**Hand-over after the visit to the crane rental company**

They rent out camera cranes and tracking vehicles from several depots. They want a remote three-axis stabilized head that hangs under a crane and points a cinema camera, and will take 20 a year. Their own depots repair them with hand tools.

**Load and motion**
- Payload 35 kg, with up to 1.3 kg m² about its centre.
- 180 deg/s on every axis, reached in half a second.
- Pan endless; roll 45 degrees each way; tilt 60 up to 145 down with their usual zoom and 320 mm wide matte box.
- Any package is balanced by hand. After a stop, the camera stays where it points.

**Size and mass**
- At most 50 kg with a compact camera body on, so that two people can hang it.
- At most 1.2 m from the top of the mounting to the underside of the level head. With the usual package it pans inside a 1.2 m circle.

**What it meets**
- The crane's 20 mm plate: 45 mm bore, 12.7 mm keyway, flat for 180 mm across, M45 x 2 nut on top.
- Cameras 115 to 135 mm high with 3/8-16 base threads; 19 mm rods at 104 mm centres, 120 mm under the lens axis.
- 24 V, 480 W at most. Control and four video lines go up to the crane.

**Conditions**
- Outdoors in dust and drizzle; in rain it gets a fabric cover.
- Vehicle shake from 12 Hz upward must reach the camera weakened.
- If the crane's nut or anything soft in the mounting fails, the head must not fall.
- The desk's stop button cuts the motors but leaves the camera powered.

**Price**
They will pay for a build cost of 25,000 euros a head, with any tooling spread over the first year's 20.

---

**What 35 kg asks of the axes**

180 deg/s is π rad/s, and half a second to reach it means 6.3 rad/s². Tilt and roll turn the payload's 1.3 kg m² plus cage and yoke, which I put under 2 kg m² in all, so they need at most 12.6 N m. Pan also swings the arm and the roll drive. I estimate 3 kg m², hence 19 N m. I set peaks of 15 N m for roll and tilt and 23 N m for pan.

A direct-drive motor would be the simplest. But a 50 x 14 mm frameless motor gives 1.2 N m, and 23 N m takes about 19 times its volume, roughly 130 x 40 mm. Its active parts weigh 0.16 kg, so at the same torque per kilogram 23, 15 and 15 N m take about 7 kg of motor instead of 0.5 kg. That eats into both the mass limit and the price. I gear the small motor down instead.

The first stage is a 3 mm toothed belt, 14 to 60 teeth, which is quiet at motor speed. Its pull at the motor's peak is 1.2 N m / 6.7 mm = 180 N on a 9 mm belt. A second belt would see 23 N m / 45 mm = 511 N, and at the same load per millimetre would have to be 26 mm wide. A module 1 gear pair, 18 to 90, does it in 12 mm: 511 / (12 x 1 x 0.31) = 137 MPa at the pinion's root. The flanks see about 800 MPa, where hardened 42CrMo4 lasts to about 1,000. The whole ratio is 21.4. With a yield of 0.9 it gives 1.2 x 21.4 x 0.9 = 23 N m peak and 8.1 N m rated. Full speed is 643 rpm at the motor, where its back-EMF is about 6.4 V of the 24.

All three axes use this same train, so there are 60 a year of most drive parts instead of three sets of 20; output shafts and gears, their bearings and seals, plates and covers come in two sizes. The drivers' current limits hold roll and tilt to 15 N m.

**Hanging the camera so that it sees past its own head**

The arm goes from the pan drive down behind the camera to the roll drive, out of the picture. The tilt axis lies 72 mm ahead of the pan axis, so that the camera offsets the arm.

For the yoke I weigh a fork against a single side. A fork is stiffer, but adds a second beam and bearing and shuts off one side of the camera. I take an L-shaped yoke. Its price is twist: about 42 kg of payload and cage hang 193 mm from the beam's centre line, 80 N m. The beam is therefore hollowed from below to walls of 3 to 3.5 mm, with ribs that zigzag from wall to wall and a cover screwed to their knees. The cage's middle sits 38 mm beside the roll axis, and a 1.1 kg steel plate on its far side helps to offset the tilt drive.

Roll has the worst bearing load. Payload and cage hang 417 mm ahead of the bearing's middle, 42 x 9.81 x 0.417 = 172 N m, and the yoke brings it to about 190. On a crossed roller ring with an 85 mm roller circle that is 2 x 190 / 0.085 = 4.5 kN, or 5 kN with the weight itself, against a static rating of 29.5 kN. An angular-contact pair of the same 55 mm bore would be about 36 mm high; this ring is 15. Pan takes the same ring, tilt a 35 mm one.

The arm carries about 160 N m at mid-length. As a box 112 x 93 mm with 3 mm walls it sees about 5 MPa, so stiffness decides its shape, not strength. It is made as two halves, pocketed from the split face, which also lets the cables be laid in before it is closed. Dowels at both tongues take the moment.

**Balance by hand**

Three slides bring the centre of mass onto the roll and tilt axes: the camera sled by 100 mm forward and 30 back, the yoke in its hub by 30 mm, the cage on its carrier by 55 mm. The last two are moved by M8 screws at 1.25 mm a turn, so nobody holds 35 kg while a clamp is slack. Lock pins hold the other axes meanwhile. The sled rides on a dovetail with a spring catch in front and a stop screw behind. A slotted bracket sets the top plate to the camera's height.

**Making twenty a year**

Castings would suit arm and yoke, but their patterns would be spread over only 20 heads. Most of the structure is milled or turned from aluminium 6061-T6, and flat covers are laser cut. Carrier, near upright, dovetail, sled and top rail slide or clamp, and are 7075-T6. Shafts and gears are 42CrMo4; the teeth are hardened, and the seats of layshafts and output shafts are ground. Bearings, pulleys, belts, stators, rotors, encoders and slip ring are bought.

**Between crane and head**

Rubber mounts stiffen in the cold and can tear. I use six wire-rope isolators in a hexagon, which makes the sway stiffness alike in every direction. A 6 mm steel tether bridges them between eye bolts rated 1,000 kg along their axis, and a third eye on the top flange takes the crane's own safety bond. The hollow M45 x 2 stud lets the main cable through. The cable then loops round the isolator to a plug on the standing pan housing.

From there a slip ring feeds the turning side. Harness and bus cable run through the arm and the hollow shafts; the holes on their way to the cage are at least 20 mm, so that the plugs pass. Two relays in series cut the motor rail at a stop, while logic and camera have their own feeds. A gyro block on the cage senses its motion, and the controller closes the stabilizing loops.

**Assembly and service**

Motor and layshaft are built onto a deck on the bench, and the deck drops onto four posts over the output gear. With only the side covers off, an eccentric sets the gear mesh and the motor slides in its slots to tension the belt. For a new belt or board the band over the drive comes off, and the deck lifts out whole. Pan comes first, then isolator and mount, shoulder, arm with roll drive, yoke, and the cage last.

**Check against the brief**

The model that follows doesn't have the changes named here yet; the bond's eye, pan brake, tilt bumper, cable seals, isolators, sled and costing hold up its release.

- Payload: the bearings carry it by calculation. The isolators and the one-sided yoke under full load are to be tested.
- Speed and half a second: met by calculation on roll and tilt. Pan needs 19 of its 23 N m on an estimated inertia; to be tested.
- Travel: pan is endless and roll reaches 50 degrees each way. Tilt is built for 80 up and 165 down, but with roll at 15 to 40 degrees the usual matte box meets the controller box from about 72 up. The soft limit must come down to about 62, so 60 is still met. The bumper, now at 82, must come down to about 64, as its 5.5 mm of squeeze is another 7 degrees and it must stop a runaway short of the box; to be tested. At 145 down the hood ends 51 mm ahead of the roll hub: met. Longer lenses use a second bumper hole and stop at 50.
- Balance and staying put: to be tested on roll and tilt, as I estimate that 35 kg takes the side slide to the end of its travel. For such loads the trim weight must come off, and the balance is to be worked out from weighed parts. Missed on pan with light cameras, as pan has no brake or balance slide; if the crane leans, it must be pinned. Pan needs a brake that springs shut when the motor rail drops; its torque is to be worked out from the lean and the lightest camera, it adds mass, and room for it must still be found, as the cover clears the motor by only 1.5 mm.
- Mass: budget 36.4 kg with camera body, lens motors and plates. Adding up the parts gives about 42 kg. Met either way.
- Height: 1,026 mm, or 1,076 with the cage at its lowest. Met.
- Circle: the hood's farthest corner, with the sled fully forward, stays within about 540 mm of the pan axis. Met.
- Crane, camera and rod interfaces: met on the crane, with a 45 mm stud that leaves 29 mm above the plate for the nut, a 12.7 mm key and a 180 mm flange; met for cameras whose lens axis is 72 mm above their base. With a lower one the rods are 120 mm under the lens only on a riser plate, and a higher one misses it. The sled's seat must come down to suit the highest lens axis in their stock, and all other cameras get risers. Camera bodies from 102 to 152 mm fit.
- Power: 15 A for motors and 5 A for the camera would make 480 W, and the controls add about 12 W. So the controller holds the motor rail to (480 - 120 - 12) / 24 = 14.5 A, at the cost of a little peak torque. Met by calculation; to be tested.
- Control and four video lines: met, through the slip ring.
- Dust and drizzle: shaft seals and close metal lids; to be tested. The tilt shaft's open bore and the grommet in the cage floor must first be sealed round their cables. The fabric cover for rain isn't in the model yet.
- Shake from 12 Hz: sway should lie near 2 Hz, but I estimate 13 to 17 Hz upright. That misses the target, so the first head is measured, and softer isolators must bring it below 12 / 1.41 = 8.5 Hz for shake to be weakened from 12 Hz. That costs more sway, and the tether's slack and snatch are to be worked out anew.
- Retention: the tether bridges the isolator. I estimate a 5 kN snatch on it; to be tested. Missed if the crane's nut fails, as the bond's eye points down from the flange and is pulled off its axis, which its rating doesn't cover. The bond needs a steel lug that reaches out past the flange and the crane's plate, so that it pulls straight up and over no edge. The renters must give the plate's outline and the bond's slack; lug and screws are to be sized for the loaded head's fall through that slack, and tested.
- Stop: met by the separate rails.
- Depot repair: met with keys and spanners for belts, boards, whole decks and tilt's output bearing. Tilt's encoder ring is 44 mm across and that bearing's bore 35 mm, so a glued ring would hold the bearing captive; on all three axes two set screws hold the ring instead. Missed for the bearings of motors and layshafts, which are pressed or glued in; a depot exchanges those units whole. Are spare motors and layshafts at each depot enough for the renters?
- Price: not costed, so 25,000 euros isn't shown; parts, assembly and a twentieth of the tooling must be priced and added up before release. The shared drive, small motors, catalogue parts and milling without patterns serve it.

design.py (build123d, millimetres) builds the pieces and their assembly, and ends with product, the parts list, where each made piece names the folder of its shop programs. Its other words: bodies: what moves as one, the first standing still; joins: how the copies of a body hold; joints: a tree, each at 0 in the pose drawn; stops: copies that meet at the end of a range; couples: gears, screws, belts and cables; cables: drawn only; order: each copy with the way it comes from, and how far; show: about six seconds of the product at work; stands: false if it is held, hung or bolted down; mounted: what a wall, door or bench holds; carries: the load of its use; yearly: how many are made in a year; spec: the ratings, loads, sizes and flows of such a product; drives: what moves each axis; tools: tool points with their payload. Part 1 of 4:

FILE: design.py
"""Underslung three-axis stabilized camera head: pan, roll and tilt, each driven by a brushless motor through a belt and a pair of gears."""

import math
from collections import defaultdict
from functools import cache
from typing import NamedTuple

from build123d import *


# ---------------------------------------------------------------- axes
AXIS_HEIGHT = 156  # roll and tilt axes, above the bottom of the cage
PAN_FACE, ROLL_FACE = 635, 328  # outer faces of the pan and roll bearing plates: z and y
TILT_FACE = 174  # that of the tilt plate, from the middle of the cage
TILT_AHEAD, CAGE_ASIDE = 72, 38  # the cage hangs ahead of the pan axis to offset the arm, and beside the roll axis to offset the tilt drive
YOKE_FACE = TILT_FACE - CAGE_ASIDE
PAN_TURN, ISOLATOR_TURN, ADAPTER_TURN = -42, -25, -48  # how the standing parts face
ROLL_RANGE, TILT_RANGE, LONG_LENS_TILT = (-50, 50), (-165, 80), 50  # the last: where the tilt bumper stops a longer lens from its second hole
BALANCE_TRAVEL, SIDE_TRAVEL, HEIGHT_TRAVEL = (-100, 30), (-10, 20), (-50, 5)  # three slides bring the centre of mass onto the roll and tilt axes
PAYLOAD_KG, AXIS_SPEED = 35, 180
PEAK_TORQUE = {"pan": 23, "roll": 15, "tilt": 15}  # N m, set by each driver's current limit

PAN = Location((0, 0, PAN_FACE), (0, 0, PAN_TURN))
ROLL = Location(Plane((0, ROLL_FACE, AXIS_HEIGHT), x_dir=(-1, 0, 0), z_dir=(0, 1, 0)))
TILT = Location(Plane((YOKE_FACE, -TILT_AHEAD, AXIS_HEIGHT), x_dir=(0, 0, -1), z_dir=(1, 0, 0)))
CAGE = Pos(-CAGE_ASIDE, -TILT_AHEAD, AXIS_HEIGHT)

# ---------------------------------------------------------------- screws and holes
PITCH = {3: 0.5, 4: 0.7, 5: 0.8, 6: 1, 8: 1.25, 10: 1.5, 12: 1.75}
CLEARANCE = {3: 3.4, 4: 4.5, 5: 5.5, 6: 6.6, 8: 9, 12: 13.5}
CAP_HEAD = {3: 5.5, 4: 7, 5: 8.5, 6: 10, 8: 13, 12: 18}
COUNTERBORE = {3: 6.5, 4: 8, 5: 10, 6: 11, 8: 15}
HEX_KEY = {3: 2.5, 4: 3, 5: 4, 6: 5, 8: 6, 12: 10}
WASHER = (6.4, 12, 1.6)  # ISO 7089, M6
LEAD_IN = 0.5  # chamfer at every seat and spigot
EDGE_BREAK = 0.5  # round on the upright corners of pieces that are too long to be tumbled
SMALL_CORNER, DEEP_CORNER = 6.5, 8.5  # inside corners of shallow and of deep pockets

UP, DOWN, RIGHT, LEFT, BACK, FRONT = (0, 0, 1), (0, 0, -1), (1, 0, 0), (-1, 0, 0), (0, 1, 0), (0, -1, 0)
FOOT = (Align.CENTER, Align.CENTER, Align.MIN)
HANG = (Align.CENTER, Align.CENTER, Align.MAX)


class Holes(NamedTuple):
    """Like holes: their diameter, their mouths, the way into the metal and their depth."""

    d: float
    mouths: list
    way: tuple
    depth: float
    blind: bool = False
    pitch: float = 0  # tapped
    head: float = 0  # counterbored to sink, or countersunk if sink is 0
    sink: float = 0
    reamed: bool = False

    def moved(self, place):
        return self._replace(mouths=[point(place, m) for m in self.mouths], way=direction(place, self.way))

    def exits(self, beyond=0):
        return [tuple(Vector(m) + Vector(self.way) * (self.depth + beyond)) for m in self.mouths]

    def seats(self, place=Location(), lift=0):
        """Where the screws of these holes stand."""
        return [place * Location(Plane(Vector(m) + Vector(self.way) * (self.sink - lift), z_dir=-Vector(self.way))) for m in self.mouths]


def point(place, at):
    return tuple(round(v, 6) for v in (place * Pos(*at)).position)


def direction(place, way):
    return tuple(round(v, 9) for v in (place * Pos(*way)).position - place.position)


def passing(m, mouths, way, depth):
    return Holes(CLEARANCE[m], mouths, way, depth)


def counterbored(m, mouths, way, depth, sink):
    return Holes(CLEARANCE[m], mouths, way, depth, head=COUNTERBORE[m], sink=sink)


def countersunk(m, mouths, way, depth):
    return Holes(CLEARANCE[m], mouths, way, depth, head=round(2.24 * m, 2))  # ISO 10642


def tapped(m, mouths, way, depth, blind=True, pitch=None):
    return Holes(m, mouths, way, depth, blind, pitch or PITCH[m])


def tapped_under(m, holes, depth, blind=True, beyond=0):
    return tapped(m, holes.exits(beyond), holes.way, depth, blind)


def dowelled(d, mouths, way, depth):
    return Holes(d, mouths, way, depth, blind=True, reamed=True)


def reamed(d, mouths, way, depth):
    return Holes(d, mouths, way, depth, reamed=True)


def run_out(holes):
    """How much deeper than its thread a blind tapped hole is drilled."""
    return 3 * holes.pitch if holes.blind else 0


def drill(*groups):
    """Cuts groups of holes into the part that is being built."""
    for h in groups:
        with Locations(*[Plane(m, z_dir=h.way).location for m in h.mouths]):
            Cylinder(h.d / 2, h.depth, align=FOOT, mode=Mode.SUBTRACT)
            if run_out(h):
                Cylinder((h.d - h.pitch) / 2, h.depth + run_out(h), align=FOOT, mode=Mode.SUBTRACT)
            if h.blind and not (h.pitch or h.reamed):  # the drill's point
                with Locations((0, 0, h.depth)):
                    Cone(h.d / 2, 0, 0.3 * h.d, align=FOOT, mode=Mode.SUBTRACT)
            if h.sink:
                Cylinder(h.head / 2, h.sink, align=FOOT, mode=Mode.SUBTRACT)
            elif h.head:
                Cone(h.head / 2, h.d / 2, (h.head - h.d) / 2, align=FOOT, mode=Mode.SUBTRACT)


def polar(radius, angle):
    return radius * math.cos(math.radians(angle)), radius * math.sin(math.radians(angle))


def circle_of(count, radius, z, start=0):
    return [(*polar(radius, start + 360 * k / count), z) for k in range(count)]


def radial(radius, angle, z):
    """The mouth and the way of a hole toward the axis."""
    return [(*polar(radius, angle), z)], (*polar(-1, angle), 0)


def grid(xs, ys, zs):
    return [(x, y, z) for x in xs for y in ys for z in zs]


def both(size, middle=0):
    return middle - size, middle + size


def outline(corners):
    """A flat figure through corners (x, y), or (x, y, radius) where one is rounded."""
    with BuildSketch() as figure:
        Polygon(*[c[:2] for c in corners], align=None)
        for x, y, radius in (c for c in corners if len(c) == 3):
            fillet(figure.vertices().sort_by_distance((x, y, 0))[0], radius)
    return figure.sketch


def corners_rounded(pockets, radius):
    """What a cutter of that radius leaves of the pockets in a sketch."""
    cores = [core for pocket in pockets.faces() for core in offset(pocket, -radius, mode=Mode.PRIVATE).faces()]
    return Sketch([face for core in cores for face in offset(core, radius, mode=Mode.PRIVATE).faces()])


def rib(start, end, thick):
    """A straight strip between two points of a sketch."""
    (x0, y0), (x1, y1) = start[:2], end[:2]
    with BuildSketch() as strip, Locations(((x0 + x1) / 2, (y0 + y1) / 2)):
        Rectangle(math.hypot(x1 - x0, y1 - y0), thick, rotation=math.degrees(math.atan2(y1 - y0, x1 - x0)))
    return strip.sketch


def mirrored(half, about="x"):
    """The corners of a figure that is symmetric about an axis, from those of one half."""
    flip = (lambda c: (c[0], -c[1], *c[2:])) if about == "x" else (lambda c: (-c[0], *c[1:]))
    return [*half, *map(flip, reversed(half))]


def chamfered(profile):
    """The points of a turned profile whose corners are (radius, z), or (radius, z, chamfer)."""
    points = []
    for before, corner, after in zip(profile[-1:] + profile[:-1], profile, profile[1:] + profile[:1]):
        for other in (before, after) if len(corner) == 3 else (None,):
            share = corner[2] / math.dist(corner[:2], other[:2]) if other else 0
            points.append(tuple(c + (o - c) * share for c, o in zip(corner[:2], other or corner)))
    return points


def section(profile):
    """A turned profile as the sketch that is revolved about Z."""
    return Plane.XZ * outline(chamfered(profile))


def ring(bore, outside, low, high, edge=0):
    """The profile of a plain ring or tube."""
    return [c + ((edge,) if edge else ()) for c in ((bore / 2, low), (outside / 2, low), (outside / 2, high), (bore / 2, high))]


def rim(part, axis, end):
    """The outer edges of the face at one end (0 or -1) of a part."""
    return part.faces().filter_by(axis).sort_by(axis)[end].outer_wire().edges()


def round_edges(part, diameter, at, axis=Axis.Z):
    """The circular edges of that diameter at that place along an axis."""
    along = lambda e: e.arc_center.dot(axis.direction)
    return [e for e in part.edges().filter_by(GeomType.CIRCLE) if abs(2 * e.radius - diameter) < 1e-4 and abs(along(e) - at) < 1e-4]


# ================================================================ the drive that all three axes share
# A drive's own frame: z runs inward from the outer face of its bearing plate, the layshaft lies at +x, the motor at -x,
class Frame(NamedTuple):
    """The sizes in which the large drive (pan, roll) and the small one (tilt) differ."""

    half_length: float
    half_width: float
    bore: float  # crossed roller bearing
    outside: float
    rollers: float
    screw: int
    inner_circle: float
    outer_circle: float
    flange: float  # output shaft
    seal: float
    hollow: float


LARGE = Frame(93, 72, 55, 120, 85, 5, 65, 105, 75, 90, 46)
SMALL = Frame(90, 56, 35, 95, 66, 4, 45, 83, 55, 68, 26)

PLATE, BEARING_SEAT, BEARING_WIDTH, BEARING_SCREWS = 12, 9, 15, 8
BEARING_TOP = BEARING_SEAT + BEARING_WIDTH
LINK_GAP, FLANGE_END = 6, -8  # a link runs this far from the plate, and takes the shaft's flange in a recess
CORNER_LONG, CORNER_WIDE, CORNER_ROUND = 15, 27, 5  # the cut corners of plates and covers
COVER_TOP, COVER_WALL, COVER_ROOF, COVER_EDGE = 93, 3, 2.5, 1.5
BAND_HALF, BAND_TOP, BAND_INSIDE, BAND_EDGE, BAND_CORNER = 34, 106, 92, 3, 8
LEG_INSIDE, LEG_OUTSIDE = 62, 84  # legs of the large bands
TILT_FRONT, TILT_WALL, TILT_INSIDE, TILT_EAR, TILT_REAR, TILT_EDGE = -59, 10, 50, 87, 91, 8

# Second stage: hardened spur gears, greased. At the pan peak of 23 N m a tooth carries 510 N: 140 MPa in the pinion's root, 805 MPa on the flanks
MODULE, PRESSURE_ANGLE, BACKLASH, OUTPUT_TEETH, LAY_SMALL_TEETH = 1, 20, 0.02, 90, 18  # the eccentric closes the mesh until the backlash is gone
GEAR_LOW, GEAR_TOP, GEAR_WEB, GEAR_RIM = 26, 38, 4, 80
# First stage: a GT3 belt on catalogue pulleys, with six teeth in mesh and 180 N of pull at the motor's peak
BELT_PITCH, BELT_BACK, BELT_LAND, BELT_TOOTH, GROOVE, GROOVE_DEPTH = 3, 0.8, 0.38, 1.6, 1.9, 1.15
LAY_LARGE_TEETH, PINION_TEETH, MOTOR_BELT_TEETH, MOTOR_BELT_WIDTH, MOTOR_BELT_LOW = 60, 14, 112, 9, 45
RATIO = OUTPUT_TEETH / LAY_SMALL_TEETH * LAY_LARGE_TEETH / PINION_TEETH
MOTOR_RATED, MOTOR_PEAK, DRIVE_YIELD = 0.42, 1.2, 0.9  # belt, gears, bearings and seal take a tenth


def pitch_radius(teeth):
    return teeth * BELT_PITCH / (2 * math.pi)


def tip_radius(teeth):
    return pitch_radius(teeth) - BELT_LAND


def belt_centres(large, small, belt):
    """The distance at which a belt of so many teeth is tight on two pulleys."""
    r1, r2, centres = pitch_radius(large), pitch_radius(small), belt * BELT_PITCH / 3
    for _ in range(30):
        a = math.asin((r1 - r2) / centres)
        centres += (belt * BELT_PITCH - 2 * centres * math.cos(a) - r1 * (math.pi + 2 * a) - r2 * (math.pi - 2 * a)) / 2
    return centres


LAY_X = MODULE * (OUTPUT_TEETH + LAY_SMALL_TEETH) / 2
MOTOR_X = LAY_X - belt_centres(LAY_LARGE_TEETH, PINION_TEETH, MOTOR_BELT_TEETH)
DECK_LOW, DECK_TOP, DECK_HALF, DECK_END, DECK_BORE = 57, 63, 48, 84, 46  # the deck lifts off over the encoder ring
POST_X, POST_Y, POST_D, POST_SPIGOT, POST_SEAT = 54, 38, 11, 8, 2.5  # the posts' spigots locate the deck on the bearing plate
FLANGE_TOP, TAKE_UP = 68, 1.6  # motor and layshaft flanges, and how far their slots let them slide
# Their screws and the eccentric lie beside band and board, so that belt and mesh are set with only the side covers off
MOTOR_FLANGE, MOTOR_BLANK, MOTOR_SCREWS, MOTOR_D, MOTOR_TOP = (56, 64, 8), 80, (34, 54), 55, 89
LAY_FLANGE, LAY_BLANK, LAY_SCREWS, LAY_D, LAY_TOP = (38, 46, 5), 57, (26, 36), 34, 86.5
ECCENTRIC_D, ECCENTRIC_THROW, ECCENTRIC_CAM, ECCENTRIC_HIGH, ECCENTRIC_HEX = 11, 1, 3.5, 6, 7
STANDOFF, STANDOFF_STUD, BOARD = 12, 4, 1.6
DRIVER_X, DRIVER_HALF, DRIVER_BORE, DRIVER_SCREWS = (-25, 36), 47, 28, grid((-21, 25), both(43), [0])
DRIVER_LOW = DECK_TOP + STANDOFF
DRIVER_IN, DRIVER_OUT, DRIVER_MOTOR, DRIVER_ENCODER = (-5, 34), (13, 24), (-17, -28), (24, 28)  # its plugs
PLUG_REACH, PLUG_AXIS, PLUG_WAY = 14, 4, 20  # Micro-Fit 3.0, side entry: from a header's middle to its plug's back, the wires' height, and a hole that the plug passes
PEG_AHEAD, PEG_ASIDE = 1.75, 2.35  # the pegs of those headers
DRIVER_PEGS = [(x + across, y + way * PEG_AHEAD, 0) for (x, y), way in ((DRIVER_IN, 1), (DRIVER_OUT, -1)) for across in both(PEG_ASIDE)]
SHAFT_BORE, SHAFT_NECK, RING_SEAT, SHAFT_TOP, SEAT_TOP = 20, 28, 26, 73, BEARING_TOP + GEAR_WEB
DRIVE_SLOT, DRIVE_SLOT_DEPTH = 4, 4  # takes the slip ring's drive pin
RING_D, RING_LOW, RING_TOP, READER_GAP, READER = 44, 64, 73, 0.3, (30, 20, 9)  # the reader is set to its gap on a shim
# Two set screws in the ring's hub, above its track, stand on flats of the shaft: the ring comes off, as it doesn't pass the small bearing
RING_HUB, RING_HUB_LOW, RING_SCREWS_AT = 37, 68, (-135, -45)
RING_SCREWS_Z = (RING_HUB_LOW + RING_TOP) / 2
RING_SCREWS = [tapped(3, *radial(RING_HUB / 2, angle, RING_SCREWS_Z), (RING_HUB - RING_SEAT) / 2 + 0.5, blind=False) for angle in RING_SCREWS_AT]
RING_FLATS = [passing(3, *radial(RING_SEAT / 2, angle, RING_SCREWS_Z), 0.5) for angle in RING_SCREWS_AT]
READER_SCREWS = grid(both(11), [RING_D / 2 + 13], [DECK_TOP + READER[2]])
DOWEL, DOWEL_LENGTH, DOWEL_DEPTH, DOWEL_SLOT = 4, 10, 6, (6, 4.02)  # the dowel is pressed into the shaft, and stands in a slot of the link
# A lug on the link meets a bumper 2 degrees past each soft limit. The rated load has 6.4 J at full speed: 5.5 mm of squeeze and 3.5 kN on an M8 screw
STOP_CIRCLE, STOP_OVERRUN, ROLL_STOP_AT, LUG_WIDE, LUG_HIGH, LUG_CLEAR = {LARGE: 54, SMALL: 48}, 2, 90, 20, 5, 6
BUMPER_D, BUMPER_BORE, BUMPER_HIGH, BUMPER_SCREW = 30, 12.6, 5, 8
LOCK_PIN, LOCK_PLAY, LOCK_SEAT, LOCK_REACH = 5, 0.2, -18, 13
ROLL_LOCK, TILT_LOCK, PAN_LOCK = (0, -69, 0), (56, 0, 0), (-69, 33)  # each pin rides on solid plate all the way to its hole


def link_screws(frame, z):
    return circle_of(BEARING_SCREWS, frame.inner_circle / 2, z, 180 / BEARING_SCREWS)


def link_dowel(frame):
    return dowelled(DOWEL, [(0, frame.inner_circle / 2, FLANGE_END)], UP, DOWEL_DEPTH)


def dowel_slot(frame, drive=Location()):
    """It points at the axis: the shaft's flange alone centres the link, and the dowel only clocks it"""
    with BuildSketch(Plane(drive * Pos(*link_dowel(frame).mouths[0]))) as slot:
        SlotOverall(*DOWEL_SLOT, rotation=90)
    return slot.sketch


def cover_screws(frame):
    return countersunk(4, grid(both(frame.half_length - 20), both(frame.half_width - 9), [0]), UP, PLATE)


def bumper_holes(frame):
    """One for each end of the range; the tilt plate has a third, for long lenses."""
    radius = STOP_CIRCLE[frame]
    past = STOP_OVERRUN + math.degrees(math.asin((LUG_WIDE + BUMPER_D) / 2 / radius))
    ends = [ROLL_STOP_AT + end for end in ROLL_RANGE] if frame == LARGE else [-TILT_RANGE[1], -TILT_RANGE[0], -LONG_LENS_TILT]
    return tapped(8, [(*polar(radius, end + side * past), 0) for end, side in zip(ends, (-1, 1, -1))], UP, BEARING_SEAT if frame == LARGE else PLATE, blind=False)


DECK_SCREWS = passing(5, grid(both(POST_X), both(POST_Y), [DECK_TOP]), DOWN, DECK_TOP - DECK_LOW)
BAND_SCREWS = countersunk(6, grid(both(22), both(74), [0]), UP, PLATE)
TILT_FRONT_SCREWS = countersunk(4, grid(both(27), [-53.5], [0]), UP, PLATE)
TILT_REAR_SCREWS = countersunk(6, grid(both(21), [60], [0]), UP, PLATE)  # through the yoke into the band
TILT_YOKE_SCREWS = countersunk(6, grid(both(21), [78], [0]), UP, PLATE)  # into the yoke: they hold the drive while its band is off


def plate_holes(frame):
    locks = [ROLL_LOCK, point(Rot(0, 0, -PAN_TURN), (*PAN_LOCK, 0))] if frame == LARGE else [TILT_LOCK]
    return [
        tapped(frame.screw, circle_of(BEARING_SCREWS, frame.outer_circle / 2, BEARING_SEAT), DOWN, BEARING_SEAT, blind=False),
        tapped(5, DECK_SCREWS.exits(DECK_LOW), UP, PLATE - POST_SEAT, blind=False),
        cover_screws(frame),
        bumper_holes(frame),
        Holes(LOCK_PIN + LOCK_PLAY, locks, UP, 6, blind=True),
        *([BAND_SCREWS] if frame == LARGE else [TILT_FRONT_SCREWS, TILT_REAR_SCREWS, TILT_YOKE_SCREWS]),
    ]


def cover_end(frame):
    """Corners of the end that a plate and its cover share, from -y to +y."""
    a, b = frame.half_length, frame.half_width
    return mirrored([(a - CORNER_LONG, -b, CORNER_ROUND), (a, CORNER_WIDE - b, CORNER_ROUND)])


def bearing_plate(frame):
    b = frame.half_width
    front = [(BAND_HALF, -LEG_OUTSIDE), (BAND_HALF, -b, SMALL_CORNER)] if frame == LARGE else [(BAND_HALF, TILT_FRONT), (BAND_HALF + 4, -b, SMALL_CORNER)]
    rear = [(BAND_HALF, b, SMALL_CORNER), (BAND_HALF, LEG_OUTSIDE if frame == LARGE else TILT_EAR)]
    with BuildPart() as plate:
        extrude(outline(mirrored(front + cover_end(frame) + rear, "y")), PLATE)
        chamfer(rim(plate, Axis.Z, 0), 1)
        Cylinder(frame.seal / 2, PLATE, align=FOOT, mode=Mode.SUBTRACT)
        with Locations((0, 0, BEARING_SEAT)):
            Cylinder(frame.outside / 2, PLATE, align=FOOT, mode=Mode.SUBTRACT)
        with BuildSketch(Plane.XY.offset(PLATE)), Locations((frame.half_length - 17 if frame == LARGE else 17 - frame.half_length, 0)):
            RectangleRounded(24, 2 * frame.half_width - 54, SMALL_CORNER)
        extrude(amount=3 - PLATE, mode=Mode.SUBTRACT)
        chamfer(round_edges(plate, frame.outside, PLATE) + round_edges(plate, frame.seal, 0), LEAD_IN)
        with Locations(*DECK_SCREWS.exits(DECK_LOW - PLATE)):
            Cylinder(POST_SPIGOT / 2, POST_SEAT, align=HANG, mode=Mode.SUBTRACT)
        drill(*plate_holes(frame))
    return plate.part


def make_large_plate():
    return bearing_plate(LARGE)


def make_small_plate():
    return bearing_plate(SMALL)


def cover_holes(frame):
    screws = cover_screws(frame)
    return [tapped(4, [m for m in screws.exits() if m[0] > 0], UP, 10)]


def drive_cover(frame):
    """It closes metal on metal against dust and drizzle; for rain the head wears a fabric cover."""
    a, b = frame.half_length, frame.half_width
    room = [(0, COVER_WALL - b), (a - 26, COVER_WALL - b, DEEP_CORNER), (a - 24, 14 - b, 3), (a - 11, 14 - b, DEEP_CORNER), (a - COVER_WALL, CORNER_WIDE + 1 - b, DEEP_CORNER)]
    with BuildPart() as cover:
        with BuildSketch(Plane.XY.offset(PLATE)):
            add(outline([(BAND_HALF, -b), *cover_end(frame), (BAND_HALF, b)]))
        extrude(amount=COVER_TOP - PLATE)
        chamfer([e for e in rim(cover, Axis.Z, -1) if e.center().X > BAND_HALF + 1], COVER_EDGE)
        with BuildSketch(Plane.XY.offset(PLATE)):  # the corners stay thick for the screws
            add(outline(mirrored(room)))
        extrude(amount=COVER_TOP - COVER_ROOF - PLATE, mode=Mode.SUBTRACT)
        drill(*cover_holes(frame))
    return cover.part


def make_large_cover():
    return drive_cover(LARGE)


def make_small_cover():
    return drive_cover(SMALL)


def shaft_seats(frame):
    """The diameters under the seal, and under bearing and gear."""
    return frame.flange - 0.04, frame.bore - 0.02


def shaft_profile(frame, stock=0):
    (flange, journal), neck = (d / 2 + stock for d in shaft_seats(frame)), SHAFT_NECK / 2
    seats = [(flange, FLANGE_END, LEAD_IN + stock), (flange, BEARING_SEAT, 1 + stock), (journal, BEARING_SEAT), (journal, SEAT_TOP, LEAD_IN + stock)]
    top = [(neck, SEAT_TOP), (neck, RING_LOW), (RING_SEAT / 2 - 0.02, RING_LOW), (RING_SEAT / 2 - 0.02, SHAFT_TOP, LEAD_IN)]
    bore = [(SHAFT_BORE / 2, SHAFT_TOP, LEAD_IN), (SHAFT_BORE / 2, BEARING_TOP, 1), (frame.hollow / 2, BEARING_TOP)]
    return [(frame.hollow / 2, FLANGE_END, 1), *seats, *top, *bore]


def shaft_holes(frame):
    return [passing(frame.screw, link_screws(frame, FLANGE_END), UP, BEARING_SEAT - FLANGE_END), link_dowel(frame), *RING_FLATS]


def output_shaft(frame):
    with BuildPart() as shaft:
        revolve(section(shaft_profile(frame)), Axis.Z)
        if frame == LARGE:
            with Locations((0, 0, SHAFT_TOP)):
                Box(SHAFT_NECK, DRIVE_SLOT, DRIVE_SLOT_DEPTH, align=HANG, mode=Mode.SUBTRACT)
        drill(*shaft_holes(frame))
    return shaft.part


def make_large_shaft():
    return output_shaft(LARGE)


def make_small_shaft():
    return output_shaft(SMALL)


def gear_tip(teeth):
    return MODULE * (teeth / 2 + 1)


def tooth_gaps(teeth):
    """What the hob takes from a blank: involute gaps, with a tooth on +x."""
    pitch, pressure = MODULE * teeth / 2, math.radians(PRESSURE_ANGLE)
    base, root, beyond = pitch * math.cos(pressure), pitch - 1.25 * MODULE, gear_tip(teeth) + 0.3
    foot, involute = max(base, root), lambda a: math.tan(a) - a

    def flank(radius, side):
        tooth = (math.pi * MODULE / 2 - BACKLASH) / (2 * pitch) + involute(pressure) - involute(math.acos(min(base / radius, 1)))
        return polar(radius, side * (180 / teeth - math.degrees(tooth)))

    with BuildSketch() as gap:
        with BuildLine():
            for side in (1, -1):
                Spline(*[flank(foot + (beyond - foot) * (k / 4) ** 1.5, side) for k in range(5)])
            Polyline(*dict.fromkeys([flank(foot, 1), flank(root, 1), flank(root, -1), flank(foot, -1)]))
            Line(flank(beyond, 1), flank(beyond, -1))
        make_face()
    with BuildSketch() as gaps, PolarLocations(0, teeth, 180 / teeth):
        add(gap.sketch)
    return gaps.sketch


def gear_screws(frame):
    return passing(frame.screw, link_screws(frame, SEAT_TOP), DOWN, GEAR_WEB)


def gear_profile(frame, stock=0):
    tip, foot, bore = gear_tip(OUTPUT_TEETH), frame.rollers / 2 - 3, frame.bore / 2 - stock
    under = [(bore, BEARING_TOP, LEAD_IN + stock), (foot, BEARING_TOP), (foot, BEARING_TOP + 1), (GEAR_RIM / 2 + 1, BEARING_TOP + 1), (GEAR_RIM / 2 + 1, GEAR_LOW)]
    return [*under, (tip, GEAR_LOW, 0.3), (tip, GEAR_TOP, 0.3), (GEAR_RIM / 2, GEAR_TOP), (GEAR_RIM / 2, SEAT_TOP, 1), (bore, SEAT_TOP)]


def output_gear(frame):
    """Centred by the shaft and bolted to the bearing's inner ring, like the link on its other side: nothing between them has play."""
    with BuildPart() as gear:
        revolve(section(gear_profile(frame)), Axis.Z)
        extrude(Plane.XY.offset(GEAR_LOW) * tooth_gaps(OUTPUT_TEETH), GEAR_TOP - GEAR_LOW, dir=UP, mode=Mode.SUBTRACT)
        drill(gear_screws(frame))
    return gear.part


def make_large_gear():
    return output_gear(LARGE)


def make_small_gear():
    return output_gear(SMALL)


LAY_LOWER, LAY_UPPER, MOTOR_BEARING = (15, 28, 7), (8, 22, 7), (8, 16, 5)  # ball bearings 6902, 608 and 688
PRESS, END_PLAY = 0.008, 0.1  # journals are m5 and seats H7; each pair of bearings lies between shoulders
LAY_UPPER_LOW, LAY_CLIP = LAY_TOP - LAY_UPPER[2], LAY_TOP
SMALL_CLIP_GROOVE, SMALL_CLIP_WIDTH = 7.6, 0.9


LAY_TEETH, LAY_STEP, LAY_WHEEL_TOP, LAY_HUB, LAY_FLAT, PULLEY_PRESS = (GEAR_LOW - 1, GEAR_TOP + 1), 44.5, 54.5, 26, 7, 0.03
LAY_SEATS = [  # diameter, from and to: for the pulley, the lower bearing and the upper one
    (LAY_LOWER[0] + PULLEY_PRESS, LAY_TEETH[1], DECK_LOW - 1), (LAY_LOWER[0] + PRESS, DECK_LOW - 1, DECK_LOW + LAY_LOWER[2] + 2), (LAY_UPPER[0] + PRESS, LAY_UPPER_LOW, MOTOR_TOP),
]


def layshaft_profile(stock=0):
    tip, groove, (seat, lower, upper) = gear_tip(LAY_SMALL_TEETH), SMALL_CLIP_GROOVE / 2, (d / 2 + stock for d, *_ in LAY_SEATS)
    _, step, waist = LAY_SEATS[1]
    wheel = [(0, LAY_TEETH[0]), (tip, LAY_TEETH[0], 0.3), (tip, LAY_TEETH[1]), (seat, LAY_TEETH[1]), (seat, step)]
    middle = [(lower, step + 0.5), (lower, waist, 1 + stock), (5.5, waist)]
    journal = [(5.5, LAY_UPPER_LOW), (upper, LAY_UPPER_LOW), (upper, LAY_CLIP), (groove, LAY_CLIP), (groove, LAY_CLIP + SMALL_CLIP_WIDTH)]
    return [*wheel, *middle, *journal, (upper, LAY_CLIP + SMALL_CLIP_WIDTH), (upper, MOTOR_TOP, LEAD_IN + stock), (0, MOTOR_TOP)]


def make_layshaft():
    """The gear pinion is cut on its end; the belt pulley is pressed on behind it."""
    with BuildPart() as shaft:
        revolve(section(layshaft_profile()), Axis.Z)
        extrude(Plane.XY.offset(LAY_TEETH[0]) * tooth_gaps(LAY_SMALL_TEETH), LAY_TEETH[1] - LAY_TEETH[0], dir=UP, mode=Mode.SUBTRACT)
        with Locations((LAY_FLAT, 0, LAY_TEETH[1])):  # flat for the pulley's set screw
            Box(LAY_FLAT, LAY_LOWER[0], LAY_STEP + 1.5 - LAY_TEETH[1], align=(Align.MIN, Align.CENTER, Align.MIN), mode=Mode.SUBTRACT)
    return shaft.part


def slotted_flange(size, screws):
    """Trims the flange of the part that is being built to a rectangle, and slots it for setting belt or mesh."""
    with BuildSketch(Plane.XY.offset(DECK_TOP), mode=Mode.PRIVATE) as waste:
        Circle(size[1])
        RectangleRounded(*size, mode=Mode.SUBTRACT)
        with GridLocations(*screws, 2, 2):
            SlotCenterToCenter(TAKE_UP, CLEARANCE[4])
    extrude(waste.sketch, FLANGE_TOP - DECK_TOP, mode=Mode.SUBTRACT)


LAY_BORE, LAY_BOND = 19.5, 0.03  # the lower bearing's seat has play for retaining compound


def layshaft_housing_profile(flange=LAY_BLANK / 2):
    """The larger bearing goes in from below, right beside the pulley, and the smaller one from above."""
    lower, upper, step, ledge = (LAY_LOWER[1] + LAY_BOND) / 2, LAY_UPPER[1] / 2, DECK_LOW + LAY_LOWER[2], LAY_UPPER_LOW - END_PLAY
    outside = [(LAY_D / 2, DECK_LOW, LEAD_IN), (LAY_D / 2, DECK_TOP), (flange, DECK_TOP), (flange, FLANGE_TOP), (upper + 4, FLANGE_TOP), (upper + 4, LAY_TOP, 1)]
    inside = [(upper, LAY_TOP, LEAD_IN), (upper, ledge), (LAY_BORE / 2, ledge), (LAY_BORE / 2, step + 2), (lower - 1.5, step + 2), (lower - 1.5, step), (lower, step)]
    return [(lower, DECK_LOW, LEAD_IN), *outside, *inside]


def make_layshaft_housing():
    with BuildPart() as housing:
        revolve(section(layshaft_housing_profile()), Axis.Z)
        slotted_flange(LAY_FLANGE, LAY_SCREWS)
    return housing.part


STATOR_D, STATOR_BORE, STACK, STACK_LOW, WINDING, ROTOR_BORE, AIR_GAP = 50, 35, 14, 64.5, 4, 26, 0.6
ROTOR_LOW, ROTOR_TOP = STACK_LOW - 2, STACK_LOW + STACK + 2
CAN_BORE, CAN_TOP, CAP_LOW, CAP_PRESS, FRONT_BEARING_LOW, REAR_BEARING_LOW = STATOR_D + 0.05, 88, 85, 0.08, 58, 83
PINION_BORE, PINION_LOW, PINION_HUB, PINION_FLANGE, PINION_FACE, PINION_FLAT = 5, 36, 7, 1.2, 10.4, 2
PINION_TOP = PINION_LOW + PINION_HUB + 2 * PINION_FLANGE + PINION_FACE
CAP_BORE, MOTOR_LEAD_AT, MOTOR_LEAD_Z = 13, -55, 82
MOTOR_CAN_HOLES = [Holes(5, *radial(MOTOR_D / 2, MOTOR_LEAD_AT, MOTOR_LEAD_Z), 4)]


def motor_can_profile(flange=MOTOR_BLANK / 2):
    can, seat, boss, floor = MOTOR_D / 2, MOTOR_BEARING[1] / 2, FRONT_BEARING_LOW + MOTOR_BEARING[2], DECK_LOW + 2.5
    outside = [(can, DECK_LOW, LEAD_IN), (can, DECK_TOP), (flange, DECK_TOP), (flange, FLANGE_TOP), (can, FLANGE_TOP), (can, CAN_TOP, LEAD_IN)]
    inside = [(CAN_BORE / 2, CAN_TOP, LEAD_IN), (CAN_BORE / 2, STACK_LOW), (STATOR_D / 2 - 0.6, STACK_LOW), (STATOR_D / 2 - 0.6, floor)]
    return [(CAP_BORE / 2, DECK_LOW), *outside, *inside, (11, floor), (11, boss), (seat, boss, LEAD_IN), (seat, FRONT_BEARING_LOW), (CAP_BORE / 2, FRONT_BEARING_LOW)]


def make_motor_can():
    with BuildPart() as can:
        revolve(section(motor_can_profile()), Axis.Z)
        slotted_flange(MOTOR_FLANGE, MOTOR_SCREWS)
        drill(*MOTOR_CAN_HOLES)
    return can.part


def motor_cap_profile():
    seat, shoulder, spigot = MOTOR_BEARING[1] / 2, REAR_BEARING_LOW + MOTOR_BEARING[2] + END_PLAY, (CAN_BORE + CAP_PRESS) / 2
    inside = [(CAP_BORE / 2, MOTOR_TOP), (CAP_BORE / 2, shoulder), (seat, shoulder), (seat, REAR_BEARING_LOW, LEAD_IN)]
    return [*inside, (11, REAR_BEARING_LOW), (11, CAP_LOW), (spigot, CAP_LOW, 0.3), (spigot, CAN_TOP), (MOTOR_D / 2, CAN_TOP), (MOTOR_D / 2, MOTOR_TOP)]


def make_motor_cap():
    with BuildPart() as cap:
        revolve(section(motor_cap_profile()), Axis.Z)
    return cap.part


def motor_shaft_profile():
    nose, journal, hub, shoulder = PINION_BORE / 2 - 0.005, (MOTOR_BEARING[0] + PRESS) / 2, ROTOR_BORE / 2 - 0.015, FRONT_BEARING_LOW + MOTOR_BEARING[2]
    front = [(0, PINION_LOW), (nose, PINION_LOW, 0.3), (nose, PINION_TOP), (journal, PINION_TOP, 0.3), (journal, shoulder), (5, shoulder), (5, 67), (hub, 67, LEAD_IN)]
    rear = [(hub, ROTOR_TOP), (hub + 1.5, ROTOR_TOP), (hub + 1.5, ROTOR_TOP + 1.5), (5, ROTOR_TOP + 1.5), (5, REAR_BEARING_LOW), (journal, REAR_BEARING_LOW)]
    return [*front, *rear, (journal, MOTOR_TOP - 1, 0.3), (0, MOTOR_TOP - 1)]


def make_motor_shaft():
    with BuildPart() as shaft:
        revolve(section(motor_shaft_profile()), Axis.Z)
        with Locations((PINION_FLAT, 0, PINION_LOW)):  # flat for the pinion's set screw
            Box(PINION_BORE, PINION_BORE, PINION_HUB, align=(Align.MIN, Align.CENTER, Align.MIN), mode=Mode.SUBTRACT)
    return shaft.part


MOTOR_BOLTS = passing(4, grid(both(MOTOR_SCREWS[0] / 2, MOTOR_X), both(MOTOR_SCREWS[1] / 2), [FLANGE_TOP]), DOWN, FLANGE_TOP - DECK_TOP)
LAY_BOLTS = passing(4, grid(both(LAY_SCREWS[0] / 2, LAY_X), both(LAY_SCREWS[1] / 2), [FLANGE_TOP]), DOWN, FLANGE_TOP - DECK_TOP)
ECCENTRIC_X = LAY_X + (LAY_FLANGE[0] + ECCENTRIC_D) / 2
ECCENTRIC_BOLTS = passing(4, [(ECCENTRIC_X, -ECCENTRIC_THROW, DECK_TOP + ECCENTRIC_HIGH)], DOWN, ECCENTRIC_HIGH)
DECK_HOLES = [
    DECK_SCREWS,
    tapped(4, MOTOR_BOLTS.exits() + LAY_BOLTS.exits() + ECCENTRIC_BOLTS.exits(), DOWN, DECK_TOP - DECK_LOW, blind=False),
    tapped(3, [(x, y, DECK_TOP) for x, y, _ in DRIVER_SCREWS + READER_SCREWS], DOWN, DECK_TOP - DECK_LOW, blind=False),
]


def make_deck():
    end = [(POST_X + 6, -DECK_HALF, 4), (POST_X + 10, -36, SMALL_CORNER), (DECK_END, -31, 8)]
    with BuildPart() as deck:
        with BuildSketch(Plane.XY.offset(DECK_LOW)):
            add(outline(mirrored(mirrored(end), "y")))
            Circle(DECK_BORE / 2, mode=Mode.SUBTRACT)
            for x, spigot in ((MOTOR_X, MOTOR_D), (LAY_X, LAY_D)):
                with Locations((x, 0)):  # guides motor and layshaft while belt and mesh are set
                    SlotCenterToCenter(TAKE_UP, spigot + 0.2, mode=Mode.SUBTRACT)
            add(outline([(-DECK_END - 1, -12), (MOTOR_X, -12), (MOTOR_X, 12), (-DECK_END - 1, 12)]), mode=Mode.SUBTRACT)
        extrude(amount=DECK_TOP - DECK_LOW)
        with Locations(*DECK_SCREWS.exits()):
            Cylinder(POST_SPIGOT / 2, POST_SEAT, align=FOOT, mode=Mode.SUBTRACT)
        drill(*DECK_HOLES)
    return deck.part


def deck_post_profile():
    bore, spigot, long = CLEARANCE[5] / 2, POST_SPIGOT / 2 - 0.01, POST_SEAT - 0.5
    foot = [(bore, PLATE - long, 0.2), (spigot, PLATE - long, 0.3), (spigot, PLATE), (POST_D / 2, PLATE, 0.3)]
    return [*foot, *[(r, PLATE + DECK_LOW - z, *edge) for r, z, *edge in reversed(foot)]]


def make_deck_post():
    with BuildPart() as post:
        revolve(section(deck_post_profile()), Axis.Z)
    return post.part


ECCENTRIC_PROFILE = [(0, 0), (ECCENTRIC_D / 2, 0, 0.3), (ECCENTRIC_D / 2, ECCENTRIC_HIGH), (0, ECCENTRIC_HIGH)]
ECCENTRIC_HOLES = [passing(4, [(0, -ECCENTRIC_THROW, ECCENTRIC_HIGH)], DOWN, ECCENTRIC_HIGH)]


def make_eccentric():
    """Turned against the layshaft's flange by a spanner on its hexagon, it closes the mesh; its screw locks it."""
    with BuildPart() as eccentric:
        revolve(section(ECCENTRIC_PROFILE), Axis.Z)
        with BuildSketch(Plane.XY.offset(ECCENTRIC_CAM)):
            Circle(ECCENTRIC_D)
            with Locations((0, -ECCENTRIC_THROW)):
                RegularPolygon(ECCENTRIC_HEX / 2, 6, major_radius=False, mode=Mode.SUBTRACT)
        extrude(amount=ECCENTRIC_HIGH, mode=Mode.SUBTRACT)
        drill(*ECCENTRIC_HOLES)
    return eccentric.part


def circuit_board(xs, ys, screws, bore=0, pegs=()):
    with BuildPart() as board:
        with BuildSketch():
            with Locations((sum(xs) / 2, sum(ys) / 2)):
                Rectangle(xs[1] - xs[0], ys[1] - ys[0])
            with Locations(*screws):
                Circle(1.6, mode=Mode.SUBTRACT)
            if bore:
                Circle(bore / 2, mode=Mode.SUBTRACT)
            if pegs:
                with Locations(*pegs):
                    Circle(1.5, mode=Mode.SUBTRACT)
        extrude(amount=BOARD)
    return board.part


def make_driver_board():
    return circuit_board(DRIVER_X, both(DRIVER_HALF), DRIVER_SCREWS, DRIVER_BORE, DRIVER_PEGS)


# ---------------------------------------------------------------- bought parts of a drive
def roller_track(frame):
    """Radius and height of the rollers' circle, and half the rollers' diagonal."""
    return frame.rollers / 2, BEARING_WIDTH / 2, 6 * 0.707


def outer_ring_holes(frame):
    head, sink = (9.5, 5.4) if frame == LARGE else (8, 4.4)
    return Holes(CLEARANCE[frame.screw], circle_of(BEARING_SCREWS, frame.outer_circle / 2, BEARING_WIDTH), DOWN, BEARING_WIDTH, head=head, sink=sink)


def inner_ring_holes(frame):
    return tapped(frame.screw, circle_of(BEARING_SCREWS, frame.inner_circle / 2, 0), UP, BEARING_WIDTH, blind=False)


def make_outer_ring(frame):
    r, z, v = roller_track(frame)
    track = [(r + 0.25, BEARING_WIDTH), (r + 0.25, z + v), (r + 0.25 + v, z), (r + 0.25, z - v), (r + 0.25, 0)]
    with BuildPart() as outer:
        revolve(section([(frame.outside / 2, 0, 0.75), (frame.outside / 2, BEARING_WIDTH, 0.75), *track]), Axis.Z)
        drill(outer_ring_holes(frame))
    return outer.part


def make_inner_ring(frame):
    r, z, v = roller_track(frame)
    rollers = [(r - 0.25, 0), (r - 0.25, z - v), (r, z - v), (r + v, z), (r, z + v), (r - 0.25, z + v), (r - 0.25, BEARING_WIDTH)]
    with BuildPart() as inner:
        revolve(section([(frame.bore / 2, BEARING_WIDTH, 0.75), (frame.bore / 2, 0, 0.75), *rollers]), Axis.Z)
        drill(inner_ring_holes(frame))
    return inner.part


def make_shaft_seal(frame):
    lip, case, low, high = frame.flange / 2, frame.seal / 2, 0.5, BEARING_SEAT - 0.5
    profile = [(lip + 1, low), (case, low), (case, high, 0.4), (case - 1.5, high), (case - 1.5, low + 1.5), (lip + 2.2, low + 1.5), (lip + 2.2, high - 1.5), (lip + 1, high - 1.5), (lip - 0.1, high - 3)]
    with BuildPart() as seal:
        revolve(section(profile), Axis.Z)
    return seal.part


def make_ball_ring(bearing, outer):
    bore, outside, width = bearing
    split = bore + 0.32 * (outside - bore)
    with BuildPart() as race:
        revolve(section(ring(split + 0.2, outside, 0, width) if outer else ring(bore, split, 0, width)), Axis.Z)
    return race.part


def make_stator():
    with BuildPart() as stator:
        revolve(section(ring(STATOR_BORE, STATOR_D, STACK_LOW, STACK_LOW + STACK)), Axis.Z)
        with Locations((0, 0, STACK_LOW)), PolarLocations(STATOR_BORE / 2, 18):
            Box(2.4, 1.2, STACK, align=FOOT, mode=Mode.SUBTRACT)  # slot mouths
    return stator.part


def make_windings():
    with BuildPart() as windings:
        for low in (STACK_LOW - WINDING, STACK_LOW + STACK):
            revolve(section(ring(STATOR_BORE + 2.6, STATOR_D - 3.2, low, low + WINDING, 1)), Axis.Z)
    return windings.part


def make_hall_board():
    with BuildPart() as board:
        revolve(section(ring(STATOR_BORE + 0.8, STATOR_D - 4, STACK_LOW + STACK + WINDING, STACK_LOW + STACK + WINDING + 1.2)), Axis.Z, 180)
    return board.part


def make_rotor():
    outside = STATOR_BORE - 2 * AIR_GAP
    with BuildPart() as rotor:
        revolve(section(ring(ROTOR_BORE, outside, ROTOR_LOW, ROTOR_TOP)), Axis.Z)
        with Locations((0, 0, ROTOR_LOW)), PolarLocations(outside / 2, 20):
            Box(4, 0.5, ROTOR_TOP - ROTOR_LOW, align=FOOT, mode=Mode.SUBTRACT)  # between the magnets
    return rotor.part


def grooves(teeth, low):
    """The sketch of a pulley's grooves."""
    with BuildSketch(Plane.XY.offset(low)) as sketch, PolarLocations(tip_radius(teeth) - GROOVE_DEPTH + GROOVE / 2, teeth):
        Circle(GROOVE / 2)
    return sketch.sketch


LAY_PULLEY_SCREW = tapped(3, [(LAY_HUB / 2, 0, (LAY_TEETH[1] + LAY_STEP) / 2)], LEFT, (LAY_HUB - LAY_LOWER[0]) / 2 + 0.5, blind=False)


def make_lay_pulley():
    bore, tip = LAY_LOWER[0] / 2, tip_radius(LAY_LARGE_TEETH)
    hub = [(bore, LAY_TEETH[1]), (LAY_HUB / 2, LAY_TEETH[1]), (LAY_HUB / 2, LAY_STEP)]
    with BuildPart() as pulley:
        revolve(section([*hub, (tip, LAY_STEP), (tip, LAY_WHEEL_TOP), (9, LAY_WHEEL_TOP), (9, DECK_LOW), (bore, DECK_LOW)]), Axis.Z)
        extrude(grooves(LAY_LARGE_TEETH, LAY_STEP), LAY_WHEEL_TOP - LAY_STEP, mode=Mode.SUBTRACT)
        drill(LAY_PULLEY_SCREW)
    return pulley.part


PINION_SCREW = tapped(3, [(6, 0, PINION_LOW + PINION_HUB / 2)], LEFT, 6 - PINION_BORE / 2 + 0.5, blind=False)


def make_pinion():
    low, high, tip = PINION_LOW + PINION_HUB + PINION_FLANGE, PINION_TOP - PINION_FLANGE, tip_radius(PINION_TEETH)
    hub = [(PINION_BORE / 2, PINION_LOW), (6, PINION_LOW), (6, low - PINION_FLANGE), (8, low - PINION_FLANGE)]
    with BuildPart() as pinion:
        revolve(section([*hub, (8, low), (tip, low), (tip, high), (8, high), (8, PINION_TOP), (PINION_BORE / 2, PINION_TOP)]), Axis.Z)
        extrude(grooves(PINION_TEETH, low), high - low, mode=Mode.SUBTRACT)
        drill(PINION_SCREW)
    return pinion.part


def make_belt(large, small, teeth, width):
    """An endless belt round a pulley at the origin and a smaller one on +x."""
    r1, r2, centres = pitch_radius(large), pitch_radius(small), belt_centres(large, small, teeth)

    def loop(offset):
        lean = 90 - math.degrees(math.asin((r1 - r2) / centres))
        (x1, y1), (x2, y2) = polar(r1 + offset, lean), polar(r2 + offset, lean)
        with BuildLine(mode=Mode.PRIVATE) as line:
            ThreePointArc((x1, -y1), (-r1 - offset, 0), (x1, y1))
            Line((x1, y1), (centres + x2, y2))
            ThreePointArc((centres + x2, y2), (centres + r2 + offset, 0), (centres + x2, -y2))
            Line((centres + x2, -y2), (x1, -y1))
        return line.wire()

    cord, land = loop(0), Face(loop(-BELT_LAND))
    start = cord.param_at_point((-r1, 0, 0))
    spots = [(start + k / teeth) % 1 for k in range(teeth)]
    across = [cord.tangent_at(s).cross(Vector(UP)) for s in spots]
    inward = math.copysign(BELT_LAND + 0.3, across[0].X)
    with BuildPart() as belt:
        with BuildSketch():
            add(Face(loop(BELT_BACK)))
            add(land, mode=Mode.SUBTRACT)
            with Locations(*[cord.position_at(s) + n * inward for s, n in zip(spots, across)]):
                Circle(BELT_TOOTH / 2)
        extrude(amount=width)
    return belt.part


def make_circlip(groove, wide, thick):
    """DIN 471."""
    with BuildPart() as clip:
        with BuildSketch():
            with Locations((wide / 4, 0)):
                Circle(groove / 2 + wide * 0.75)
            with Locations(*[polar(groove / 2 + wide * 0.7, 180 + s * 200 * wide / groove / 2.4) for s in (-1, 1)]):
                Circle(wide * 0.6)
                Circle(wide * 0.28, mode=Mode.SUBTRACT)
            Circle(groove / 2, mode=Mode.SUBTRACT)
            Rectangle(groove, wide * 0.3, align=(Align.MAX, Align.CENTER), mode=Mode.SUBTRACT)
        extrude(amount=thick)
    return clip.part


def make_encoder_ring():
    with BuildPart() as encoder:
        track = [(RING_SEAT / 2, RING_LOW, 0.4), (RING_D / 2, RING_LOW, 0.4), (RING_D / 2, RING_HUB_LOW)]
        revolve(section([*track, (RING_HUB / 2, RING_HUB_LOW), (RING_HUB / 2, RING_TOP, 0.4), (RING_SEAT / 2, RING_TOP, 0.4)]), Axis.Z)
        drill(*RING_SCREWS)
    return encoder.part


READER_HOLES = counterbored(3, READER_SCREWS, DOWN, READER[2], 3)


def make_encoder_reader():
    with BuildPart() as reader:
        with BuildSketch(Plane.XY.offset(DECK_TOP)), Locations((0, RING_D / 2 + READER_GAP + READER[1] / 2)):
            RectangleRounded(*READER[:2], 0.8)
        extrude(amount=READER[2])
        drill(READER_HOLES)
    return reader.part


STANDOFF_THREAD = tapped(3, [(0, 0, STANDOFF)], DOWN, 7, blind=False)


def make_standoff():
    with BuildPart() as standoff:
        with BuildSketch():
            RegularPolygon(2.75, 6, major_radius=False)
        extrude(amount=STANDOFF)
        Cylinder(1.5, STANDOFF_STUD, align=HANG)
        drill(STANDOFF_THREAD)
    return standoff.part


def make_bumper():
    """A ring that is stretched over the head of its screw."""
    with BuildPart() as bumper:
        revolve(section(ring(BUMPER_BORE, BUMPER_D, 0, BUMPER_HIGH)), Axis.Z)
    return bumper.part


def make_bumper_screw():
    """DIN 7984."""
    return socket_screw([(4, 0), (CAP_HEAD[8] / 2, 0), (CAP_HEAD[8] / 2, BUMPER_HIGH, LEAD_IN)], 8, BUMPER_SCREW, HEX_KEY[6], BUMPER_HIGH)


LOCK_THREAD, LOCK_TRAVEL, LOCK_HEX = 17, 5, 6


def make_lock_body():
    with BuildPart() as body:
        Cylinder(5, LOCK_THREAD, align=HANG)
        chamfer(body.edges().group_by(Axis.Z)[0], 0.6)
        with BuildSketch():
            RegularPolygon(6.5, 6, major_radius=False)
        extrude(amount=LOCK_HEX)
        Cylinder(LOCK_PIN / 2 + 0.03, 4 * LOCK_THREAD, mode=Mode.SUBTRACT)
    return body.part


def make_lock_pin():
    pin, low = LOCK_PIN / 2 - 0.02, LOCK_HEX + LOCK_TRAVEL
    with BuildPart() as plunger:
        revolve(section([(0, -LOCK_THREAD), (pin, -LOCK_THREAD, 0.4), (pin, low), (6.5, low), (6.5, low + 7), (10.5, low + 12), (10.5, low + 15), (7, low + 19), (0, low + 20)]), Axis.Z)
    return plunger.part


LOCK_BLOCK_THICK, LOCK_BLOCK_NOSE, LOCK_BLOCK_HALF = -LINK_GAP - LOCK_SEAT, 12, 16
LOCK_BLOCK_SCREWS = passing(4, grid([LOCK_BLOCK_NOSE], both(11), [-LOCK_BLOCK_THICK / 2]), LEFT, LOCK_BLOCK_NOSE + LOCK_REACH)
LOCK_BLOCK_HOLES = [LOCK_BLOCK_SCREWS, tapped(10, [(0, 0, 0)], DOWN, LOCK_BLOCK_THICK, blind=False, pitch=1)]

def make_lock_block():
    """Carries the lock pin of pan or roll"""
    with BuildPart() as block:
        extrude(outline(mirrored([(-LOCK_REACH, -LOCK_BLOCK_HALF), (LOCK_BLOCK_NOSE, -LOCK_BLOCK_HALF, 1)])), -LOCK_BLOCK_THICK)
        drill(*LOCK_BLOCK_HOLES)
    return block.part


# ================================================================ the three bands that bridge the drives
def band_edges(band, low):
    """The outer edges along both sides of a band, but for those on the plate."""
    sides = [f for f in band.faces().filter_by(Axis.X) if abs(abs(f.center().X) - BAND_HALF) < 1e-6]
    return [e for f in sides for e in f.outer_wire().edges() if e.center().Z > low + 1 and not (abs(e.center().Y) < LEG_INSIDE + 1 and e.center().Z < BAND_INSIDE + 1)]


BAND_ARCH = [(-LEG_INSIDE, PLATE), (-LEG_INSIDE, BAND_INSIDE, DEEP_CORNER), (LEG_INSIDE, BAND_INSIDE, DEEP_CORNER), (LEG_INSIDE, PLATE)]
BAND_LEG = [(BAND_CORNER - LEG_OUTSIDE, BAND_TOP), (-LEG_OUTSIDE, BAND_TOP - BAND_CORNER), (-LEG_OUTSIDE, PLATE)]
INLET_HEIGHT, INLET_SQUARE, INLET_FLANGE, INLET_BODY = 70, 34, 3, 21
NECK_D, NECK_HIGH, NECK_FLOOR, NECK_WALL, NECK_LEAD = 112, 36, 4, 4, (0, 41)
SLIP_D, SLIP_FLANGE, SLIP_FLANGE_THICK, SLIP_HIGH, SLIP_TUBE = 36, 58, 3, 40, 14
INLET_SCREWS = passing(3, grid(both(13), [LEG_OUTSIDE + INLET_FLANGE], both(13, INLET_HEIGHT)), FRONT, INLET_FLANGE)
SLIP_SCREWS = passing(4, circle_of(4, 24, BAND_TOP + NECK_FLOOR + SLIP_FLANGE_THICK, 45), DOWN, SLIP_FLANGE_THICK)
UPRIGHT_D, UPRIGHT_SPOTS = 16, grid(both(20), both(68), [BAND_TOP])
PAN_BAND_HOLES = [
    tapped_under(6, BAND_SCREWS, 15),
    tapped(8, UPRIGHT_SPOTS, DOWN, 16),
    tapped_under(4, SLIP_SCREWS, BAND_TOP - BAND_INSIDE, blind=False, beyond=NECK_FLOOR),
    tapped_under(3, INLET_SCREWS, 7),
    Holes(INLET_BODY + 1, [(0, LEG_OUTSIDE, INLET_HEIGHT)], FRONT, LEG_OUTSIDE - LEG_INSIDE),
    Holes(25, [(0, 0, BAND_TOP)], DOWN, BAND_TOP - BAND_INSIDE),
    Holes(PLUG_WAY, [(*NECK_LEAD, BAND_TOP)], DOWN, BAND_TOP - BAND_INSIDE),
]


def make_pan_band():
    with BuildPart() as band:
        extrude(Plane.YZ * outline([*BAND_ARCH, *[(-y, z) for y, z in reversed(BAND_LEG)], *BAND_LEG]), BAND_HALF, both=True)
        chamfer(band_edges(band, PLATE), BAND_EDGE)
        drill(*PAN_BAND_HOLES)
    return band.part


# The arm's side view, as (y, z) of the product
ARM_HALF, ARM_WALL, ARM_TOP, ARM_FOOT, TONGUE_HALF = 56, 3, 112, 271, 20
SHOULDER_TOP, SHOULDER_HIGH, SHOULDER_COVER = PAN_FACE - 4, 82, 4
ARM_INNER = [(ARM_TOP + 8, SHOULDER_TOP - SHOULDER_HIGH - SHOULDER_COVER), (243, 453), (324, 293)]
ARM_OUTER = [(ARM_TOP, SHOULDER_TOP), (318, 508), (424, 293)]
FOOT_TONGUE = [(390, ARM_FOOT, DEEP_CORNER), (356, 372, 10), (320, 364, 10), (ROLL_FACE + PLATE, ARM_FOOT, DEEP_CORNER)]
FOOT_BOLTS, SHOULDER_BOLT, MAIN_BOLT = [(360, 294), (343, 351)], (186, 564), (148, 582)
FOOT_DOWELS, SHOULDER_DOWELS, ARM_DOWEL = [(376, 281), (351, 323)], [(122, 582), (168, 573)], (6, 60)  # they carry the arm's moment
ROLL_NECK, ROLL_CABLE = ARM_FOOT - AXIS_HEIGHT, 81
ROLL_BAND_HOLES = [
    tapped_under(6, BAND_SCREWS, 15),
    passing(8, [(TONGUE_HALF, z - AXIS_HEIGHT, y - ROLL_FACE) for y, z in FOOT_BOLTS], LEFT, 2 * TONGUE_HALF),
    reamed(ARM_DOWEL[0], [(TONGUE_HALF, z - AXIS_HEIGHT, y - ROLL_FACE) for y, z in FOOT_DOWELS], LEFT, 2 * TONGUE_HALF),
    Holes(PLUG_WAY, [(0, ROLL_NECK, ROLL_CABLE)], FRONT, ROLL_NECK - LEG_INSIDE + DEEP_CORNER),
]


def make_roll_band():
    """The band runs on upward as the arm's narrow foot, and ends in a tongue between the arm's halves."""
    tongue = [(z - AXIS_HEIGHT, y - ROLL_FACE, r) for y, z, r in FOOT_TONGUE]
    neck = [(ROLL_NECK, ARM_OUTER[-1][0] - ROLL_FACE), (ROLL_NECK - 10, BAND_TOP)]
    with BuildPart() as band:
        extrude(Plane.YZ * outline([*BAND_ARCH, *reversed(tongue), *neck, *BAND_LEG]), BAND_HALF, both=True)
        for side in (1, -1):
            with Locations((side * (TONGUE_HALF + BAND_HALF), ROLL_NECK, 0)):
                Box(2 * BAND_HALF, 200, 300, align=(Align.CENTER, Align.MIN, Align.CENTER), mode=Mode.SUBTRACT)
            with BuildSketch(Plane.YZ.offset(side * BAND_HALF)), Locations((93, 64)):
                RectangleRounded(30, 56, DEEP_CORNER)
            extrude(amount=-side * 20, mode=Mode.SUBTRACT)
        drill(*ROLL_BAND_HOLES)
    return band.part


BEAM_THICK, BEAM_WALL, YOKE_COVER = 38, 3, 3
TILT_CABLE, TILT_CABLE_SLOT, TILT_SEAM, SEAM = 69, 26, 46, 1
HATCH, HATCH_HALF, HATCH_SPAN = 2, 29, (PLATE + 1, BAND_TOP - 4)
HATCH_SCREWS = passing(3, grid(both(21), [TILT_FRONT - HATCH], (19, 54, 74, 96)), BACK, HATCH)
TILT_BAND_HOLES = [
    tapped_under(4, TILT_FRONT_SCREWS, 10),
    tapped_under(6, TILT_REAR_SCREWS, 15, beyond=BEAM_THICK - PLATE),
    tapped_under(3, HATCH_SCREWS, 5),
    Holes(25, [(0, TILT_FRONT, 68)], BACK, TILT_WALL),
]


def make_tilt_band():
    front = [(TILT_FRONT, BAND_TOP), (TILT_FRONT, PLATE), (TILT_FRONT + TILT_WALL, PLATE), (TILT_FRONT + TILT_WALL, BAND_INSIDE, DEEP_CORNER)]
    rear = [(TILT_INSIDE, BAND_INSIDE, DEEP_CORNER), (TILT_INSIDE, BEAM_THICK), (TILT_REAR, BEAM_THICK), (TILT_REAR, BAND_TOP)]
    with BuildPart() as band:
        extrude(Plane.YZ * outline(front + rear), BAND_HALF, both=True)
        chamfer(band.edges().filter_by(Axis.Y).group_by(Axis.Z)[-1], TILT_EDGE)
        with Locations((0, TILT_SEAM, BAND_TOP)):  # the line across its outer face
            Box(2 * BAND_HALF, SEAM, SEAM, rotation=(45, 0, 0), mode=Mode.SUBTRACT)
        with BuildSketch(Plane.XY.offset(BEAM_THICK)):  # the harness rises here from the yoke, straight behind the driver's plug
            with Locations((0, TILT_INSIDE + 5)):
                RectangleRounded(TILT_CABLE_SLOT, 2 * (TILT_CABLE - TILT_INSIDE), DEEP_CORNER)
            with Locations((0, TILT_REAR - 14)):
                RectangleRounded(2 * BAND_HALF - 8, 20, DEEP_CORNER)
        extrude(amount=BAND_INSIDE - BEAM_THICK, mode=Mode.SUBTRACT)
        with BuildSketch(Plane.XY.offset(BAND_INSIDE)):
            RectangleRounded(2 * (BAND_HALF - TILT_EDGE) + 2, 2 * (TILT_INSIDE - 10), DEEP_CORNER)
        extrude(amount=BAND_TOP - BAND_INSIDE - 4, mode=Mode.SUBTRACT)
        drill(*TILT_BAND_HOLES)
    return band.part


HATCH_PLACE = Location(Plane((0, TILT_FRONT, 0), x_dir=RIGHT, z_dir=FRONT))
HATCH_HOLES = [HATCH_SCREWS.moved(HATCH_PLACE.inverse())]
